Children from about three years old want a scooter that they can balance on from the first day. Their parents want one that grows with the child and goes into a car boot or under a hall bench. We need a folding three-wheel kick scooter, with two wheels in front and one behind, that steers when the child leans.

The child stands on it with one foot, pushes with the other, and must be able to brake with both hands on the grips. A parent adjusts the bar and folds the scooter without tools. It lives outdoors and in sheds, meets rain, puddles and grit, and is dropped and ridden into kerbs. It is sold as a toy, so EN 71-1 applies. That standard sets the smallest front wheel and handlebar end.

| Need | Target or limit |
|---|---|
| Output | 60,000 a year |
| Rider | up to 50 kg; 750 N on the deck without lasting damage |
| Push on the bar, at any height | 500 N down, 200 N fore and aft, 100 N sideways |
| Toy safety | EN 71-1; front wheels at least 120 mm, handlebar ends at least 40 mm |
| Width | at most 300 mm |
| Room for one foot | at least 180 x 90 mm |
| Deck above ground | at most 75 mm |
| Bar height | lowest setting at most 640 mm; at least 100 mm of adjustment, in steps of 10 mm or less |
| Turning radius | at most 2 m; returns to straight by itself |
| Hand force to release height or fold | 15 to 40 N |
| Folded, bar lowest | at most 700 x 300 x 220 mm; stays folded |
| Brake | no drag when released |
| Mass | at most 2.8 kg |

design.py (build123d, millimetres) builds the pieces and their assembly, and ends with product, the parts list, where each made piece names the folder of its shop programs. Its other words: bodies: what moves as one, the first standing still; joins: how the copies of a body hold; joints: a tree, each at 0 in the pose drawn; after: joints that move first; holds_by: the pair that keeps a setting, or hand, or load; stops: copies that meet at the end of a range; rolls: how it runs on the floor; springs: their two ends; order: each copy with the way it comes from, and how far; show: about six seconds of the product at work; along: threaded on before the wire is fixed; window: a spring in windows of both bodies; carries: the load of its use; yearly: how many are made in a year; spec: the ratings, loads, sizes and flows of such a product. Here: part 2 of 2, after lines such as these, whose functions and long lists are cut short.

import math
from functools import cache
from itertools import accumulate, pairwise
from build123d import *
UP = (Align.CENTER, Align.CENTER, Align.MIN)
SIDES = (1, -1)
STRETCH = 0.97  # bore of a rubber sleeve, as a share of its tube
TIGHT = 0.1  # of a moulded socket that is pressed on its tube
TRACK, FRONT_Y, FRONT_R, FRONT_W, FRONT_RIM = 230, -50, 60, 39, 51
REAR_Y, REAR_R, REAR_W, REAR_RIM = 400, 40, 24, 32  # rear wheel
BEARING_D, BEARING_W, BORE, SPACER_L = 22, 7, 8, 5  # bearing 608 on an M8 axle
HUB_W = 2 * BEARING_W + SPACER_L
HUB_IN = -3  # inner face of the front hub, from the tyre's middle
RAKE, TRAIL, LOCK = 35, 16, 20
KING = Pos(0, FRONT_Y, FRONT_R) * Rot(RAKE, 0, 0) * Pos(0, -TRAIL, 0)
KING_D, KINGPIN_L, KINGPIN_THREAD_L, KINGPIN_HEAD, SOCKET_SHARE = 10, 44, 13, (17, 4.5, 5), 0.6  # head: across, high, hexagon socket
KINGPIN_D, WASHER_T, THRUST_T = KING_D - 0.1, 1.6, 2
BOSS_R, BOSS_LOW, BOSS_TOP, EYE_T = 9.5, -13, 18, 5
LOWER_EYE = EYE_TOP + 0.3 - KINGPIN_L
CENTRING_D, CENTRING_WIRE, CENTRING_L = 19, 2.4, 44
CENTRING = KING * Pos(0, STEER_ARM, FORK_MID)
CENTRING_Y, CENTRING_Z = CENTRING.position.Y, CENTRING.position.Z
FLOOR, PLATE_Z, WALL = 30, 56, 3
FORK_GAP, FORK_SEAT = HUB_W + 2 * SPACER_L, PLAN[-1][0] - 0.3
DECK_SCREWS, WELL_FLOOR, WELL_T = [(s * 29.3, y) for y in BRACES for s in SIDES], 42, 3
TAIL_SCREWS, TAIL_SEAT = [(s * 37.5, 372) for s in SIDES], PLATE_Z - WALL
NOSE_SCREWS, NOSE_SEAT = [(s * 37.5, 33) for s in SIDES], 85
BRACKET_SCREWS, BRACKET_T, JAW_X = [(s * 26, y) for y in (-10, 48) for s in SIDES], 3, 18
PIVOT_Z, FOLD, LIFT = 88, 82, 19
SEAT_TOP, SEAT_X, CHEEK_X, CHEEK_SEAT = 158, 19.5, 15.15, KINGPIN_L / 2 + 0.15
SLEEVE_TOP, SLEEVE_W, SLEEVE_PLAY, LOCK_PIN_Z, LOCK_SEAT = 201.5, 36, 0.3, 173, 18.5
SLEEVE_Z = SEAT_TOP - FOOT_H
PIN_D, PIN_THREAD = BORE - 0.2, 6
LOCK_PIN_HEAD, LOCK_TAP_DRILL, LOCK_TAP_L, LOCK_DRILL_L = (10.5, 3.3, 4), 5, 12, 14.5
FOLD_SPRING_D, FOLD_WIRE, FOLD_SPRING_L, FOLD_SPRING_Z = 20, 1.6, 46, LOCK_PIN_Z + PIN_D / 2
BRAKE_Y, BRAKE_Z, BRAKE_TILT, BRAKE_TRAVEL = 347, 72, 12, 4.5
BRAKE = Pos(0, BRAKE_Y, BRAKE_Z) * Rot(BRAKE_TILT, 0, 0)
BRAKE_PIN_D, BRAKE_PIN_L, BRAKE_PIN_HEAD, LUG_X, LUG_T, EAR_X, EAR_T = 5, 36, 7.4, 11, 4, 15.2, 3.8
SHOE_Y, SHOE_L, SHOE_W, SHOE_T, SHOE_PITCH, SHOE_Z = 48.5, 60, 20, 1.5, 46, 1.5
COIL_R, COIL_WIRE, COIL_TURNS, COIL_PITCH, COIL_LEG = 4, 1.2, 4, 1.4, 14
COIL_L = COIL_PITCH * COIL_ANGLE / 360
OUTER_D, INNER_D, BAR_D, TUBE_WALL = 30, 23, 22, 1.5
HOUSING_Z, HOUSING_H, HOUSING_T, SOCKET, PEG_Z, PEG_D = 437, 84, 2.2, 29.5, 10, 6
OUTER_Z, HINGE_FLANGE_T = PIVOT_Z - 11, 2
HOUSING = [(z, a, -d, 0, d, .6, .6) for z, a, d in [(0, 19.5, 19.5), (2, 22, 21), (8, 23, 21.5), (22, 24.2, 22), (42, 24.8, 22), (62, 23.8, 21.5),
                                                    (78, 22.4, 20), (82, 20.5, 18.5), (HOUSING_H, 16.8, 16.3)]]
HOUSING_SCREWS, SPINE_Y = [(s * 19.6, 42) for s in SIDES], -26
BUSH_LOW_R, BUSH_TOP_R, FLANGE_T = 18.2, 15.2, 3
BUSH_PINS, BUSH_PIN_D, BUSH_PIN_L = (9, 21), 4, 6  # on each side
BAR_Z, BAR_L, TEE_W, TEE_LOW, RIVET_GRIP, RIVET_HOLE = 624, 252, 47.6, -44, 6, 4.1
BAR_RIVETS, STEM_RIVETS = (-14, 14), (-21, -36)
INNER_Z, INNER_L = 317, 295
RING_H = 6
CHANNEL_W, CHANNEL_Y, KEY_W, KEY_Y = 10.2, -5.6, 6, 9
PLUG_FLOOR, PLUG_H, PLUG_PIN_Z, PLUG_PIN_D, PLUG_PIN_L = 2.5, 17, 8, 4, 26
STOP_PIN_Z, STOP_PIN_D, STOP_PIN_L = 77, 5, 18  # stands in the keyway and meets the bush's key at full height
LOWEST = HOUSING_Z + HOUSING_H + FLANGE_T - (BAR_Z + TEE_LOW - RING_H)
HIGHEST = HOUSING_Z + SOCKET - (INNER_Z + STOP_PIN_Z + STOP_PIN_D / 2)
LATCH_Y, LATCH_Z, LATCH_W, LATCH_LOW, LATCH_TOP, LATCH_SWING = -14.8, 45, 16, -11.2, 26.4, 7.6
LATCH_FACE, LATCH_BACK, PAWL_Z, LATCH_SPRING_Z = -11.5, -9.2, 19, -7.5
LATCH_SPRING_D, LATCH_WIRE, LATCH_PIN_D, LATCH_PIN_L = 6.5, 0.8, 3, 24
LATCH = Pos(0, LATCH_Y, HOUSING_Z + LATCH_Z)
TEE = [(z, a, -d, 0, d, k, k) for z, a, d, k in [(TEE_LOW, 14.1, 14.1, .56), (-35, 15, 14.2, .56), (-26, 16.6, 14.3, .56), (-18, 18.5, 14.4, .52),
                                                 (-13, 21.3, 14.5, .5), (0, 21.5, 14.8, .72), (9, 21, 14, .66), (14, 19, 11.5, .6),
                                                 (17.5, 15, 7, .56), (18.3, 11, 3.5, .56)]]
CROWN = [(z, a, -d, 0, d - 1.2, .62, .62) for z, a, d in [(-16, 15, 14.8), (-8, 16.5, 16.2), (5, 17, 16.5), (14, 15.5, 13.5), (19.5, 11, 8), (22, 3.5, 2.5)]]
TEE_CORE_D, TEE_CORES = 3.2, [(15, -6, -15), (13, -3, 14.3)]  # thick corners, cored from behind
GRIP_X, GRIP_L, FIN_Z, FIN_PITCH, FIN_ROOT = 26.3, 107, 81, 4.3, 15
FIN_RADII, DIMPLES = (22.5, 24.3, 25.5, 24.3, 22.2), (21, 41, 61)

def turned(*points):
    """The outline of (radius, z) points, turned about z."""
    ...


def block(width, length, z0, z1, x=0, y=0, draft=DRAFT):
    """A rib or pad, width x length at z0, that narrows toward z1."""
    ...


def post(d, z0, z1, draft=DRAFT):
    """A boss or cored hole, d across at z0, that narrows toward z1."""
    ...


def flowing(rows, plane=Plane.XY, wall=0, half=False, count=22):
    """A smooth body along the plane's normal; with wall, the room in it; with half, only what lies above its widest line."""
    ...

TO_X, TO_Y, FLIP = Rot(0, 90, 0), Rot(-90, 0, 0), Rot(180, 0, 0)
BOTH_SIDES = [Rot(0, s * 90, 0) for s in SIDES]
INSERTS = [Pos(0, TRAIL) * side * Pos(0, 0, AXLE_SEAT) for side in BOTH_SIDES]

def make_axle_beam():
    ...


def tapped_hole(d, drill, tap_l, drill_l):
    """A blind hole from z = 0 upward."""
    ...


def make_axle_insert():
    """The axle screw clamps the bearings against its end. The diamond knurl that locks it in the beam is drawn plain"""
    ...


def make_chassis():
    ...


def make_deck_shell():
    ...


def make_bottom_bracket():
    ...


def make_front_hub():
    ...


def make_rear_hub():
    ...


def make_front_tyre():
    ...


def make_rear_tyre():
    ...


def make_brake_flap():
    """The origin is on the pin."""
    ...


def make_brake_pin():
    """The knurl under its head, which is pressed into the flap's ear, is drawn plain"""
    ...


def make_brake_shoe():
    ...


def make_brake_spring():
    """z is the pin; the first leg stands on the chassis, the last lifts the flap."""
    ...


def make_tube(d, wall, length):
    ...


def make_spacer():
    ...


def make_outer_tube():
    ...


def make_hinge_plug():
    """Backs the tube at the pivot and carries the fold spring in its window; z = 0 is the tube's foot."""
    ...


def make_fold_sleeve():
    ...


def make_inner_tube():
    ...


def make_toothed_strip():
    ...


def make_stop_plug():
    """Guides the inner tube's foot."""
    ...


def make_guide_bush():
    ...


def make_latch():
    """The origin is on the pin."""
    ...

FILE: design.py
def housing_body(side, wall=0):
    """side -1 is the front half, which carries the spine; z is the stem."""
    with BuildPart() as body:
        add(Rot(0, 0, 90 - 90 * side) * flowing([(z, a, -2, -2, d, k, k) for z, a, _, _, d, k, _ in HOUSING], wall=wall, half=True))
        if side < 0:
            for depth, width, height in [(-2 - wall, 30.6, HOUSING_H - 0.2), (18.5 - 0.4 * wall, 29.6, HOUSING_H - 0.8), (-SPINE_Y - wall, 23.2 + 0.6 * wall, 76 + 0.7 * wall)]:
                with BuildSketch(Plane.XZ.offset(depth)), Locations((0, HOUSING_H / 2)):
                    RectangleRounded(width - 2 * wall, height - 2 * wall, 2.5 - wall)
            loft(ruled=True)
    return body.part

def make_housing(side):
    """z is the stem."""
    outward = Rot(-90 * side, 0, 0)
    with BuildPart() as half:
        add(housing_body(side))
        add(housing_body(side, HOUSING_T), mode=Mode.SUBTRACT)
        for x, z in HOUSING_SCREWS:
            at = Pos(x, 0, z) * outward
            add(at * post(8 if side > 0 else 6.8, 22, -1) & housing_body(side, HOUSING_T / 2))
            add([at * post(6, 22, 3), at * post(3.3, 4, -1, 1)] if side > 0 else at * post(2.3, -1, 7.5), mode=Mode.SUBTRACT)
        add([post(2 * BUSH_LOW_R + 0.2, -1, SOCKET, 0), post(2 * BUSH_TOP_R + 0.2, SOCKET, HOUSING_H + 1, 0)], mode=Mode.SUBTRACT)
        add(Pos(0, 0, PEG_Z) * outward * post(PEG_D + 0.1, 20.5 if side > 0 else 24.5, OUTER_D / 2 + 0.4))  # locates the half on the bush
        add(Pos(0, 0, HOUSING_H / 2) * outward * block(60, HOUSING_H - 0.1, 0, 30, draft=0.7), mode=Mode.INTERSECT)
        if side < 0:
            ribs = [Pos(s * (LATCH_PIN_L / 2 + 1.2), 0, LATCH_Z) * outward * block(2, 5, 20, 12) for s in SIDES]  # keep the latch's pin in
            add([rib & housing_body(side, HOUSING_T / 2) for rib in ribs])
            with Locations(outward):
                add(block(18.6, 64, 0.2 - SPINE_Y, -SPINE_Y - 0.6, y=41, draft=20), mode=Mode.SUBTRACT)  # finger recess
                add(block(LATCH_W + 0.7, 40, 28, 15, y=LATCH_Z + LATCH_TOP - 19.6), mode=Mode.SUBTRACT)
    return half.part


def make_housing_front():
    return make_housing(-1)


def make_housing_rear():
    return make_housing(1)


def make_bumper_ring():
    bore = STRETCH * INNER_D / 2
    with BuildPart() as ring:
        add(turned((bore, 0), (15.1, 0), (15.1, 3.4), (13.4, 3.4), (13.3, RING_H), (bore, RING_H)))
        fillet(ring.edges().filter_by(GeomType.CIRCLE).group_by(SortBy.RADIUS)[-1], 1.5)
    return ring.part


def tee_socket():
    """The room for the inner tube, with its key, and the cored dome above it."""
    r, ledge = (INNER_D - TIGHT) / 2, INNER_Z + INNER_L - BAR_Z
    with BuildPart() as socket:
        add(turned((0, TEE_LOW), (r + 0.4, TEE_LOW), (r, TEE_LOW + 1.5), (r, ledge), (10.5, ledge), (10.2, 12.5), (8.5, 16.5), (4, 18.6), (0, 18.6)))
        add(block(KEY_W + 0.5, 5, 20, TEE_LOW - 1, y=KEY_Y + 2.1), mode=Mode.SUBTRACT)
    return socket.part


def make_t_joint():
    """The origin is on the crossbar's axis."""
    with BuildPart() as tee:
        add(flowing(TEE))
        with BuildSketch(Plane.XZ):  # sunk panels on the neck
            with BuildLine():
                Spline((19.5, -19), (10, -26), (5.8, -35), (5.2, TEE_LOW - 1))
                Polyline((5.2, TEE_LOW - 1), (25, TEE_LOW - 1), (25, -19), (19.5, -19))
            make_face()
            mirror(about=Plane.YZ)
        panels = extrude(amount=20, both=True, mode=Mode.PRIVATE)
        add(panels - flowing([(TEE_LOW - 3, *TEE[0][1:]), *TEE[1:]], wall=0.4), mode=Mode.SUBTRACT)
        with BuildSketch(Plane.XZ):  # raised shield that runs over the top
            with BuildLine():
                Spline((-13.3, 24), (-12.3, 12), (-9.3, -3), (0, -11.5), (9.3, -3), (12.3, 12), (13.3, 24))
                Line((13.3, 24), (-13.3, 24))
            make_face()
        shield = extrude(amount=20, both=True, mode=Mode.PRIVATE)
        add(shield & flowing(CROWN))
        add(Rot(0, 90, 0) * turned((0, -TEE_W / 2), (12.8, -TEE_W / 2), (13.5, 0.7 - TEE_W / 2), (13.5, TEE_W / 2 - 0.7), (12.8, TEE_W / 2), (0, TEE_W / 2)))
        add(tee_socket(), mode=Mode.SUBTRACT)
        add([Pos(s * x, 0, z) * Rot(-90, 0, 0) * post(TEE_CORE_D, 16, y) for x, y, z in TEE_CORES for s in SIDES], mode=Mode.SUBTRACT)
        r = (BAR_D - TIGHT) / 2
        with Locations(*BOTH_SIDES):
            add(turned((0, 0), (r, 0), (r, TEE_W / 2 - 1), (r + 0.3, TEE_W / 2), (0, TEE_W / 2)), mode=Mode.SUBTRACT)
        for x, seat, z in rivet_seats():
            with Locations(Pos(x, 0, z) * TO_Y):
                add(post(10.6, INNER_D / 2, seat, 5))
                add([post(9, seat + 3, seat, 3), post(RIVET_HOLE, 5, 20, 0)], mode=Mode.SUBTRACT)
    return tee.part


def rivet_seats():
    return [(x, BAR_D / 2 - TUBE_WALL - 0.4 + RIVET_GRIP, 0) for x in BAR_RIVETS] + [(0, KEY_Y - TUBE_WALL + RIVET_GRIP, z) for z in STEM_RIVETS]


def make_crossbar():
    with BuildPart() as bar:
        add(Pos(0, 0, -BAR_L / 2) * make_tube(BAR_D, TUBE_WALL, BAR_L))
        add([Pos(0, 0, z) * TO_Y * post(RIVET_HOLE, 0, BAR_D, 0) for z in BAR_RIVETS], mode=Mode.SUBTRACT)
    return bar.part


def make_grip():
    """z runs outward along the bar."""
    cap, depth = FIN_Z + len(FIN_RADII) * FIN_PITCH, BAR_L / 2 - GRIP_X
    with BuildPart() as grip:
        with BuildSketch(Plane.XZ) as outline:
            with BuildLine():
                Polyline((0, GRIP_L), (0, 0), (17.2, 0), (17.2, 3.7), (14.2, 3.7))
                Spline((14.2, 3.7), (15.2, 22), (15.6, 40), (15, 62), (14.4, 74), (15.6, 78), (18, FIN_Z - 1.3))
                Polyline((18, FIN_Z - 1.3), (FIN_ROOT, FIN_Z), (FIN_ROOT, cap - 1.4), (21, cap - 1.2), (21, cap))
                ThreePointArc((21, cap), (11, GRIP_L - 1.2), (0, GRIP_L))
            make_face()
            for i, r in enumerate(FIN_RADII):
                z = FIN_Z + i * FIN_PITCH
                Polygon((FIN_ROOT - 1, z - 1.5), (r - 1, z - 1), (r - 1, z + 1), (FIN_ROOT - 1, z + 1.5), align=None)
                with Locations((r - 1, z)):
                    Circle(1)
            fillet([v for v in outline.vertices() if abs(v.X - 17.2) < 0.01], 1.5)
        revolve(axis=Axis.Z)
        for z, r in zip(DIMPLES, (15.15, 15.6, 15.05)):
            with Locations((0, 0, z)), PolarLocations(r + 24.1, 4, 45):
                Sphere(25, rotation=(0, 0, 0), mode=Mode.SUBTRACT)
        add(post(STRETCH * BAR_D, 0, depth, 0), mode=Mode.SUBTRACT)
    return grip.part


def dome(head, height):
    """The side of a button head, in (radius, z)."""
    return Edge.make_three_point_arc((head / 2, 0.15 * height), (0.38 * head, 0.68 * height), (0.22 * head, height))


def make_button_head(shank, head, height, socket):
    """A button head with a hexagon socket, on a shank of (radius, z) points from its tip upward."""
    with BuildPart() as screw:
        with BuildSketch(Plane.XZ):
            with BuildLine():
                side = dome(head, height)
                add(side)
                Polyline(side @ 1, (0, height), (0, shank[0][1]), *shank, (head / 2, 0), side @ 0)
            make_face()
        revolve(axis=Axis.Z)
        with BuildSketch(Plane.XY.offset(height)):
            RegularPolygon(socket / 2, 6, major_radius=False)
        extrude(amount=-SOCKET_SHARE * height, mode=Mode.SUBTRACT)
    return screw.part


def make_screw(d, length):
    return make_button_head([(d / 2 - 0.6, -length), (d / 2, 0.6 - length), (d / 2, 0)], 1.75 * d, 0.55 * d, d / 2 + 1)


def kingpin_shank(thread=BORE):
    end = -KINGPIN_L - KINGPIN_THREAD_L
    return [(thread / 2, end), (thread / 2, -KINGPIN_L), (KINGPIN_D / 2, -KINGPIN_L), (KINGPIN_D / 2, 0)]


def make_kingpin():
    """A shoulder bolt; a second one is the fold joint's pivot."""
    return make_button_head(kingpin_shank(), *KINGPIN_HEAD)


def make_lock_pin():
    end = -2 * LOCK_SEAT
    with BuildPart() as pin:
        add(make_button_head([(PIN_D / 2, end), (PIN_D / 2, 0)], *LOCK_PIN_HEAD))
        add(Pos(0, 0, end) * tapped_hole(PIN_THREAD, LOCK_TAP_DRILL, LOCK_TAP_L, LOCK_DRILL_L), mode=Mode.SUBTRACT)
    return pin.part


def make_grooved_pin():
    r = BUSH_PIN_D / 2
    return turned((0, -BUSH_PIN_L), (r - 0.3, -BUSH_PIN_L), (r, 1.3 - BUSH_PIN_L), (r, 0), (3.5, 0), (3, 1.2), (1.7, 2.1), (0, 2.4))


def make_tapping_screw(d, length):
    with BuildPart() as screw:
        add(turned((0, -length), (0.1 * d, -length), (d / 2, 0.8 * d - length), (d / 2, 0), (0.95 * d, 0), (0.95 * d, 0.48 * d), (0.62 * d, 0.83 * d), (0, 0.83 * d)))
    return screw.part


def make_lock_nut(d, flats, hexagon, height):
    with BuildPart() as nut:
        with BuildSketch():
            RegularPolygon(flats / 2, 6, major_radius=False)
        extrude(amount=hexagon)
        Cylinder(0.44 * flats, height, align=UP)
        Cylinder(d / 2, height, align=UP, mode=Mode.SUBTRACT)
    return nut.part


def make_dowel(d, length):
    with BuildPart() as dowel:
        Cylinder(d / 2, length, align=UP)
        chamfer(dowel.edges().filter_by(GeomType.CIRCLE), d / 10)
    return dowel.part


def make_rivet():
    return turned((1.2, 1.7), (2.7, 1.4), (4.2, 0.6), (4.2, 0), (2, 0), (2, -RIVET_GRIP), (2.9, -RIVET_GRIP - 1.6), (2.1, -RIVET_GRIP - 4), (0, -RIVET_GRIP - 4), (0, 0.5), (1.2, 0.5))


def make_centring_spring():
    return make_tube(CENTRING_D, CENTRING_WIRE, CENTRING_L)

def make_fold_spring():
    return make_tube(FOLD_SPRING_D, FOLD_WIRE, FOLD_SPRING_L)


def make_latch_spring():
    return make_tube(LATCH_SPRING_D, LATCH_WIRE, -LATCH_BACK)


FRONTS = [Pos(s * TRACK / 2, FRONT_Y, FRONT_R) * Rot(0, s * 90, 0) for s in SIDES]
REAR = Pos(0, REAR_Y, REAR_R) * TO_X
BOSSES = [*(w * Pos(0, 0, HUB_IN) for w in FRONTS), REAR * Pos(0, 0, -HUB_W / 2)]

BEARINGS = [b * Pos(0, 0, z) for b in BOSSES for z in (0, BEARING_W + SPACER_L)]
SPACERS = [*(b * Pos(0, 0, BEARING_W) for b in BOSSES), *(BOSSES[2] * Pos(0, 0, z) for z in (-SPACER_L, HUB_W))]
PIVOT = Pos(0, 0, PIVOT_Z) * TO_X
COIL = Location(Plane((COIL_L / 2, BRAKE_Y, BRAKE_Z), x_dir=(0, -1, 0), z_dir=(-1, 0, 0)))

if __name__ == "__main__":
    hub, tyre, grip = make_front_hub(), make_front_tyre(), make_grip()
    kingpin, spacer, rivet = make_kingpin(), make_spacer(), make_rivet()
    outer_ring, inner_ring = make_tube(BEARING_D, 4.7, BEARING_W), make_tube(12.5, 2.25, BEARING_W)
    nut, washer, insert, grooved_pin = make_lock_nut(8, 13, 6.8, 9.2), make_tube(16, 3.8, WASHER_T), make_axle_insert(), make_grooved_pin()
    axle, body_screw = make_screw(8, 35), make_tapping_screw(4.2, 13)
    small_screw, housing_screw = make_tapping_screw(3.5, 13), make_tapping_screw(2.9, 9.5)
    assembly = Compound(children=[
        make_chassis(),  # Chassis-1
        make_deck_shell(),  # Deck shell-1
        make_bottom_bracket(),  # Bottom bracket-1
        *[Pos(x, y, WELL_FLOOR) * FLIP * body_screw for x, y in DECK_SCREWS],  # Body screw
        *[Pos(x, y, TAIL_SEAT) * FLIP * body_screw for x, y in TAIL_SCREWS],  # Body screw
        *[Pos(x, y, FLOOR - BRACKET_T) * FLIP * body_screw for x, y in BRACKET_SCREWS],  # Body screw
        *[Pos(x, y, NOSE_SEAT) * FLIP * body_screw for x, y in NOSE_SCREWS],  # Body screw
        KING * make_axle_beam(),  # Axle beam-1
        *[KING * place * insert for place in INSERTS],  # Axle insert
        KING * Pos(0, 0, LOWER_EYE) * FLIP * kingpin,  # Kingpin-1
        KING * Pos(0, 0, BOSS_TOP) * make_tube(20, 4.75, THRUST_T),  # Thrust washer-1
        KING * Pos(0, 0, LOWER_EYE + KINGPIN_L) * washer,  # Kingpin washer-1
        KING * Pos(0, 0, LOWER_EYE + KINGPIN_L + WASHER_T) * nut,  # Lock nut-1
        CENTRING * TO_X * Pos(0, 0, -CENTRING_L / 2) * make_centring_spring(),  # Centring spring-1
        *[w * hub for w in FRONTS],  # Front hub
        *[w * tyre for w in FRONTS],  # Front tyre
        REAR * make_rear_hub(),  # Rear hub-1
        REAR * make_rear_tyre(),  # Rear tyre-1
        *[b * outer_ring for b in BEARINGS],  # Bearing outer ring
        *[b * inner_ring for b in BEARINGS],  # Bearing inner ring
        *[p * spacer for p in SPACERS],  # Spacer
        *[b * Pos(0, 0, HUB_W) * axle for b in BOSSES[:2]],  # Front axle
        REAR * Pos(0, 0, FORK_SEAT) * make_screw(8, 70),  # Rear axle-1
        REAR * FLIP * Pos(0, 0, FORK_SEAT) * nut,  # Lock nut-2
        BRAKE * make_brake_flap(),  # Brake flap-1
        BRAKE * Pos(0, SHOE_Y, SHOE_Z) * make_brake_shoe(),  # Brake shoe-1
        *[BRAKE * Pos(0, SHOE_Y + s * SHOE_PITCH / 2, SHOE_Z) * FLIP * small_screw for s in SIDES],  # Small screw
        BRAKE * TO_X * Pos(0, 0, EAR_X + EAR_T / 2) * make_brake_pin(),  # Brake pin-1
        COIL * make_brake_spring(),  # Brake spring-1
        PIVOT * Pos(0, 0, CHEEK_SEAT) * kingpin,  # Pivot bolt-1
        PIVOT * FLIP * Pos(0, 0, CHEEK_SEAT) * washer,  # Kingpin washer-2
        PIVOT * FLIP * Pos(0, 0, CHEEK_SEAT + WASHER_T) * nut,  # Lock nut-3
        Pos(0, 0, OUTER_Z) * make_outer_tube(),  # Outer tube-1
        Pos(0, 0, OUTER_Z) * make_hinge_plug(),  # Hinge plug-1
        Pos(0, 0, FOLD_SPRING_Z) * make_fold_spring(),  # Fold spring-1
        Pos(0, 0, SLEEVE_Z) * make_fold_sleeve(),  # Fold sleeve-1
        Pos(LOCK_SEAT, 0, LOCK_PIN_Z) * TO_X * make_lock_pin(),  # Lock pin-1
        Pos(-LOCK_SEAT, 0, LOCK_PIN_Z) * TO_X * FLIP * make_screw(6, 10),  # Lock pin screw-1
        Pos(0, 0, HOUSING_Z) * make_guide_bush(),  # Guide bush-1
        *[Pos(0, 0, HOUSING_Z + z) * side * Pos(0, 0, BUSH_LOW_R) * grooved_pin for side in BOTH_SIDES for z in BUSH_PINS],  # Bush pin
        Pos(0, 0, HOUSING_Z) * make_housing_front(),  # Housing front-1
        Pos(0, 0, HOUSING_Z) * make_housing_rear(),  # Housing rear-1
        *[Pos(x, 3, HOUSING_Z + z) * TO_Y * housing_screw for x, z in HOUSING_SCREWS],  # Housing screw
        LATCH * make_latch(),  # Latch-1
        LATCH * TO_X * Pos(0, 0, -LATCH_PIN_L / 2) * make_dowel(LATCH_PIN_D, LATCH_PIN_L),  # Latch pin-1
        LATCH * Pos(0, LATCH_BACK, LATCH_SPRING_Z) * TO_Y * make_latch_spring(),  # Latch spring-1
        Pos(0, 0, INNER_Z) * make_inner_tube(),  # Inner tube-1
        Pos(0, 0, INNER_Z) * make_toothed_strip(),  # Toothed strip-1
        Pos(0, 0, INNER_Z) * make_stop_plug(),  # Stop plug-1
        Pos(-PLUG_PIN_L / 2, 0, INNER_Z + PLUG_PIN_Z) * TO_X * make_dowel(PLUG_PIN_D, PLUG_PIN_L),  # Plug pin-1
        Pos(0, CHANNEL_Y + 0.3, INNER_Z + STOP_PIN_Z) * TO_Y * make_tube(STOP_PIN_D, 1, STOP_PIN_L),  # Stop pin-1
        Pos(0, 0, BAR_Z + TEE_LOW - RING_H) * make_bumper_ring(),  # Bumper ring-1
        Pos(0, 0, BAR_Z) * make_t_joint(),  # T-joint-1
        Pos(0, 0, BAR_Z) * TO_X * make_crossbar(),  # Crossbar-1
        *[Pos(x, y, BAR_Z + z) * TO_Y * rivet for x, y, z in rivet_seats()],  # Blind rivet
        *[Pos(s * GRIP_X, 0, BAR_Z) * Rot(0, s * 90, 0) * Rot(0, 0, 45) * grip for s in SIDES],  # Grip
    ])

BLUE, ORANGE, BLACK, NYLON = "#8fb3d4 plastic", "#f0875a plastic", "#1d1d1f plastic", "PA6-GF30"
MADE = {
    "Chassis": (NYLON, BLACK), "Deck shell": ("PP", BLUE), "Bottom bracket": (NYLON, BLACK),
    "Axle beam": (NYLON, BLACK), "Axle insert": ("cold-heading steel C10C", "zinc steel"),
    "Kingpin": ("bolt steel 23MnB4", "black zinc steel"), "Pivot bolt": ("bolt steel 23MnB4", "zinc steel"), "Centring spring": ("spring steel", "zinc steel"),
    "Front hub": ("PP", BLACK), "Rear hub": ("PP", BLACK), "Front tyre": ("TPU", "#161618 plastic"), "Rear tyre": ("TPU", "#161618 plastic"),
    "Spacer": ("mild steel S235", "zinc steel"), "Brake flap": ("PP", ORANGE), "Brake shoe": ("steel DC01", "zinc steel"),
    "Brake pin": ("cold-heading steel C10C", "zinc steel"),
    "Brake spring": ("spring steel", "zinc steel"), "Outer tube": ("aluminium 6061-T6", "aluminium"), "Hinge plug": (NYLON, BLACK),
    "Fold spring": ("spring steel", "zinc steel"), "Fold sleeve": (NYLON, BLUE), "Lock pin": ("cold-heading steel C10C", "zinc steel"),
    "Guide bush": (NYLON, BLACK), "Housing front": ("ABS", BLUE), "Housing rear": ("ABS", BLUE), "Latch": (NYLON, ORANGE),
    "Latch spring": ("spring steel", "zinc steel"), "Inner tube": ("aluminium 6061-T6", "aluminium"), "Toothed strip": (NYLON, BLACK),
    "Stop plug": ("acetal (POM)", BLACK), "Bumper ring": ("TPE", BLACK), "T-joint": (NYLON, "#9da0a0 plastic"),
    "Crossbar": ("aluminium 6061-T6", "black anodised aluminium"), "Grip": ("TPE", "#e26e56 plastic"),
}
BOUGHT = {
    "Body screw": "TAPPING 4.2x13", "Small screw": "TAPPING 3.5x13", "Housing screw": "TAPPING 2.9x9.5",
    "Front axle": "ISO7380 M8x35", "Rear axle": "ISO7380 M8x70", "Lock pin screw": "ISO7380 M6x10",
    "Lock nut": "ISO7040 M8", "Thrust washer": "ISO7089 M10", "Kingpin washer": "ISO7089 M8",
    "Bearing outer ring": "BEARING 608", "Bearing inner ring": "BEARING 608", "Latch pin": "ISO2338 3x24", "Plug pin": "ISO2338 4x26",
}
pieces = {name: {"folder": name.lower().replace(" ", "_").replace("-", "_"), "material": m, "finish": f} for name, (m, f) in MADE.items()}
pieces |= {name: {"bought": size} for name, size in BOUGHT.items()}
pieces["Pivot bolt"]["folder"] = pieces["Kingpin"]["folder"]
for name in ("Front axle", "Rear axle", "Lock pin screw"):
    pieces[name]["finish"] = "zinc steel"
for name in ("Thrust washer", "Kingpin washer", "Lock nut", "Small screw"):
    pieces[name]["finish"] = "black zinc steel"
pieces["Bush pin"] = {"bought": "grooved pin 4 x 6, round head, steel, ISO 8746", "material": "mild steel", "finish": "zinc steel", "grams": 1}
pieces["Stop pin"] = {"bought": "slotted spring pin ISO 8752 5 x 18", "material": "spring steel", "finish": "blackened steel", "grams": 1.6}
pieces["Blind rivet"] = {"bought": "blind rivet 4 x 10, dome, aluminium, grip 5 to 6.5", "material": "aluminium", "finish": "aluminium", "grams": 0.8, "set": True}


def named(piece, *numbers):
    return [f"{piece}-{n}" for n in numbers]


def point(place):
    return list(place.position)


def put(copies, way=None, travel=40):
    step = {"put": [copies] if isinstance(copies, str) else copies}
    return step | {"from": way, "travel": travel} if way else step


def wheel_steps(n, hub, tyre, out, *more):
    """Wheel n as a group; out is the way its axle points."""
    # The tyre is not pushed on, but moulded on its hub
    bearing = lambda k: named("Bearing outer ring", k) + named("Bearing inner ring", k)
    return {"group": f"wheel {n}", "steps": [put(hub), put(tyre, [out, 0, 0], 45), put(bearing(2 * n - 1), [-out, 0, 0]), put(f"Spacer-{n}", [out, 0, 0]), put(bearing(2 * n), [out, 0, 0]), *more]}


KING_UP, KING_DOWN, KING_FRONT = list(KING.z_axis.direction), list(-KING.z_axis.direction), list(-KING.y_axis.direction)
X, Y, Z, MINUS_X, MINUS_Y, MINUS_Z = [1, 0, 0], [0, 1, 0], [0, 0, 1], [-1, 0, 0], [0, -1, 0], [0, 0, -1]
FLAP_DOWN = list(-BRAKE.z_axis.direction)
WHEELS = [("left wheel", "Front hub-1", "Front tyre-1"), ("right wheel", "Front hub-2", "Front tyre-2"), ("rear wheel", "Rear hub-1", "Rear tyre-1")]

product = {
    "name": "Children's three-wheel scooter",
    "yearly": 60000,
    "pieces": pieces,
    "bodies": {
        "beam": ["Axle beam-1"],
        "frame": ["Chassis-1", "Deck shell-1", "Bottom bracket-1", *named("Body screw", *range(1, 15)), "Kingpin-1", "Thrust washer-1", "Centring spring-1",
                  "Pivot bolt-1", *named("Kingpin washer", 1, 2), *named("Lock nut", 1, 2, 3), "Rear axle-1", *named("Spacer", 3, 4, 5),
                  *named("Bearing inner ring", 5, 6), "Brake spring-1"],
        **{body: [hub, tyre, *named("Bearing outer ring", 2 * i + 1, 2 * i + 2)] for i, (body, hub, tyre) in enumerate(WHEELS)},
        "flap": ["Brake flap-1", "Brake shoe-1", "Brake pin-1", *named("Small screw", 1, 2)],
        "stem": ["Outer tube-1", "Hinge plug-1", "Guide bush-1", "Housing front-1", "Housing rear-1", *named("Housing screw", 1, 2), "Latch pin-1",
                 *named("Bush pin", 1, 2, 3, 4), "Fold spring-1", "Latch spring-1"],
        "sleeve": ["Fold sleeve-1", "Lock pin-1", "Lock pin screw-1"],
        "latch": ["Latch-1"],
        "bar": ["Inner tube-1", "Toothed strip-1", "Stop plug-1", "Plug pin-1", "Stop pin-1", "Bumper ring-1", "T-joint-1", "Crossbar-1",
                *named("Blind rivet", 1, 2, 3, 4), *named("Grip", 1, 2)],
    },
    "joins": [
        *[[tyre, hub, "overmould"] for _, hub, tyre in WHEELS], *[["Axle beam-1", insert, "overmould"] for insert in named("Axle insert", 1, 2)],
        *[[f"Bearing outer ring-{i + 1}", WHEELS[i // 2][1], "press"] for i in range(6)],  # the axle also shuts each pair in, round the hub's shoulder
        ["Brake pin-1", "Brake flap-1", "press"],
        ["Toothed strip-1", "Inner tube-1", "press"],  # the pegs locate it; the stop plug and the T-joint shut its ends in
        ["Bumper ring-1", "Inner tube-1", "press"], ["Grip-1", "Crossbar-1", "press"], ["Grip-2", "Crossbar-1", "press"],  # rubber, stretched on
        ["Hinge plug-1", "Outer tube-1", "press"], ["Guide bush-1", "Outer tube-1", "press"], ["Stop pin-1", "Inner tube-1", "press"],
        *[[pin, "Outer tube-1", "press"] for pin in named("Bush pin", 1, 2, 3, 4)],
        ["T-joint-1", "Inner tube-1", "press"], ["Crossbar-1", "T-joint-1", "press"],
        *[[rivet, tube, "stake"] for rivet, tube in zip(named("Blind rivet", 1, 2, 3, 4), ["Crossbar-1"] * 2 + ["Inner tube-1"] * 2)],  # set by pulling their mandrels
    ],
    "joints": [
        # The deck leans 12 degrees at full lock; the beam then also tips 1.5 degrees about its axles, which is left out
        {"name": "steer", "type": "hinge", "on": "beam", "moves": "frame", "at": point(KING), "axis": KING_UP, "range": [-LOCK, LOCK]},
        *[{"name": body, "type": "hinge", "on": on, "moves": body, "at": point(at), "axis": X}
          for (body, _, _), on, at in zip(WHEELS, ("beam", "beam", "frame"), (*FRONTS, REAR))],
        {"name": "brake", "type": "hinge", "on": "frame", "moves": "flap", "at": point(BRAKE), "axis": MINUS_X, "range": [0, BRAKE_TRAVEL]},
        {"name": "fold", "type": "hinge", "on": "frame", "moves": "stem", "at": [0, 0, PIVOT_Z], "axis": MINUS_X, "range": [0, FOLD],
         "after": {"unlock": LIFT}, "holds_by": ["Fold sleeve-1", "Chassis-1"]},
        {"name": "unlock", "type": "slide", "on": "stem", "moves": "sleeve", "at": [0, 0, LOCK_PIN_Z], "axis": Z, "range": [0, LIFT]},
        {"name": "latch", "type": "hinge", "on": "stem", "moves": "latch", "at": point(LATCH), "axis": X, "range": [0, LATCH_SWING]},
        {"name": "height", "type": "slide", "on": "stem", "moves": "bar", "at": [0, 0, HOUSING_Z], "axis": Z, "range": [LOWEST, HIGHEST],
         "after": {"latch": LATCH_SWING}, "holds_by": ["Latch-1", "Toothed strip-1"]},
    ],
    "stops": [{"joint": joint, "at": at, "between": [f"{a}-1", f"{b}-1"]} for joint, at, a, b in [
        ("steer", -LOCK, "Chassis", "Axle beam"), ("steer", LOCK, "Chassis", "Axle beam"),
        ("brake", 0, "Brake flap", "Chassis"), ("brake", BRAKE_TRAVEL, "Brake shoe", "Rear tyre"),
        ("fold", 0, "Outer tube", "Chassis"), ("fold", FOLD, "Fold sleeve", "Chassis"),
        ("unlock", 0, "Fold sleeve", "Chassis"), ("unlock", LIFT, "Lock pin", "Outer tube"),
        ("latch", 0, "Latch", "Toothed strip"), ("latch", LATCH_SWING, "Latch", "Guide bush"),
        ("height", LOWEST, "Bumper ring", "Guide bush"), ("height", HIGHEST, "Stop pin", "Guide bush")]],
    "springs": [
        {"copy": "Centring spring-1", "from": ["frame", [-CENTRING_L / 2, CENTRING_Y, CENTRING_Z]], "to": ["beam", [CENTRING_L / 2, CENTRING_Y, CENTRING_Z]], "window": True},
        {"copy": "Fold spring-1", "from": ["stem", [0, 0, FOLD_SPRING_Z + FOLD_SPRING_L]], "to": ["sleeve", [0, 0, FOLD_SPRING_Z]]},
        {"copy": "Latch spring-1", "from": ["stem", point(LATCH * Pos(0, 0, LATCH_SPRING_Z))], "to": ["latch", point(LATCH * Pos(0, LATCH_BACK, LATCH_SPRING_Z))]},
        {"copy": "Brake spring-1", "from": ["frame", [COIL_L / 2, BRAKE_Y - COIL_R, BRAKE_Z - COIL_LEG]], "to": ["flap", point(BRAKE * Pos(-COIL_L / 2, COIL_LEG, COIL_R))]},
    ],
    "rolls": {"along": MINUS_Y, "wheels": [[body, tyre] for body, _, tyre in WHEELS]},
    "order": [
        {"group": "beam", "steps": [put("Axle beam-1"), put("Axle insert-1", X), put("Axle insert-2", MINUS_X)]},  # the inserts are not pushed in, but moulded in
        put("Chassis-1"), put("@beam", KING_FRONT, 80), put("Thrust washer-1", KING_FRONT),
        put("Centring spring-1", MINUS_Z, 70), put("Bottom bracket-1", MINUS_Z, 60), put(named("Body screw", 9, 10, 11, 12), MINUS_Z),
        put("Kingpin-1", KING_DOWN, 60), put("Kingpin washer-1", KING_UP), put("Lock nut-1", KING_UP),  # the kingpin is greased
        wheel_steps(3, *WHEELS[2][1:], 1, put("Spacer-4", MINUS_X), put("Spacer-5", X)), put("@wheel 3", Y, 80), put("Rear axle-1", X, 80), put("Lock nut-2", MINUS_X),
        {"group": "flap", "steps": [put("Brake flap-1"), put("Brake shoe-1", FLAP_DOWN), put(named("Small screw", 1, 2), FLAP_DOWN)]},
        put("Brake spring-1", Z), put("@flap", Z), put("Brake pin-1", X, 70),  # the spring is held on the lugs' axis until the pin is in
        {"group": "plug", "steps": [put("Hinge plug-1"), put("Fold spring-1", X)]},
        {"group": "stem", "steps": [put("Outer tube-1"), put("@plug", MINUS_Z, 160), put("Fold sleeve-1", MINUS_Z, 135),
                                    put("Lock pin-1", X, 50), put("Lock pin screw-1", MINUS_X)]},  # a tapered pilot lifts the spring ahead of the pin; threadlocker
        put("@stem", Z, 90), put("Pivot bolt-1", X, 60), put("Kingpin washer-2", MINUS_X), put("Lock nut-3", MINUS_X),
        put("Deck shell-1", Z, 450), put(named("Body screw", 1, 2, 3, 4, 5, 6, 7, 8, 13, 14), MINUS_Z, 90),
        wheel_steps(1, *WHEELS[0][1:], 1), put("@wheel 1", X), put("Front axle-1", X, 50),  # both axle screws with threadlocker
        wheel_steps(2, *WHEELS[1][1:], -1), put("@wheel 2", MINUS_X), put("Front axle-2", MINUS_X, 50),
        {"group": "slider", "steps": [put("Inner tube-1"), put("Stop pin-1", Y), put("Toothed strip-1", MINUS_Y), put("Stop plug-1", MINUS_Z), put("Plug pin-1", X)]},
        put("@slider", Z, 160), put("Guide bush-1", Z, 190), put(named("Bush pin", 1, 2), X), put(named("Bush pin", 3, 4), MINUS_X),
        put("Latch spring-1", MINUS_Y), put("Latch-1", MINUS_Y), put("Latch pin-1", X),
        put("Housing front-1", MINUS_Y), put("Housing rear-1", Y), put(named("Housing screw", 1, 2), Y),
        put("Bumper ring-1", Z, 50), put("T-joint-1", Z, 50), put("Crossbar-1", X, 160), put(named("Blind rivet", 1, 2, 3, 4), Y),
        put("Grip-1", X, 110), put("Grip-2", MINUS_X, 110),
    ],
    "show": [
        {"move": {"roll": 250, "steer": LOCK}, "seconds": 0.8}, {"move": {"roll": 500, "steer": -LOCK}, "seconds": 1},
        {"move": {"roll": 600, "steer": 0, "brake": BRAKE_TRAVEL}, "seconds": 0.6},
        {"move": {"brake": 0, "latch": LATCH_SWING}, "seconds": 0.3}, {"move": {"height": HIGHEST}, "seconds": 0.7},
        {"move": {"height": LOWEST}, "seconds": 0.8}, {"move": {"latch": 0, "unlock": LIFT}, "seconds": 0.4},
        {"move": {"fold": FOLD}, "seconds": 1.3}, {"move": {"unlock": 0}, "seconds": 0.3},
    ],
    "carries": [{"on": ["Deck shell-1"], "newtons": 500}],
    "spec": {"size": [270, 570, 650], "grams": 2540,
             "loads": [{"on": "Crossbar-1", "newtons": 500, "way": MINUS_Z}, {"on": "Crossbar-1", "newtons": 200, "way": Y},
                       {"on": "Crossbar-1", "newtons": 100, "way": X}, {"joint": "brake", "newtons": 200}]},
}
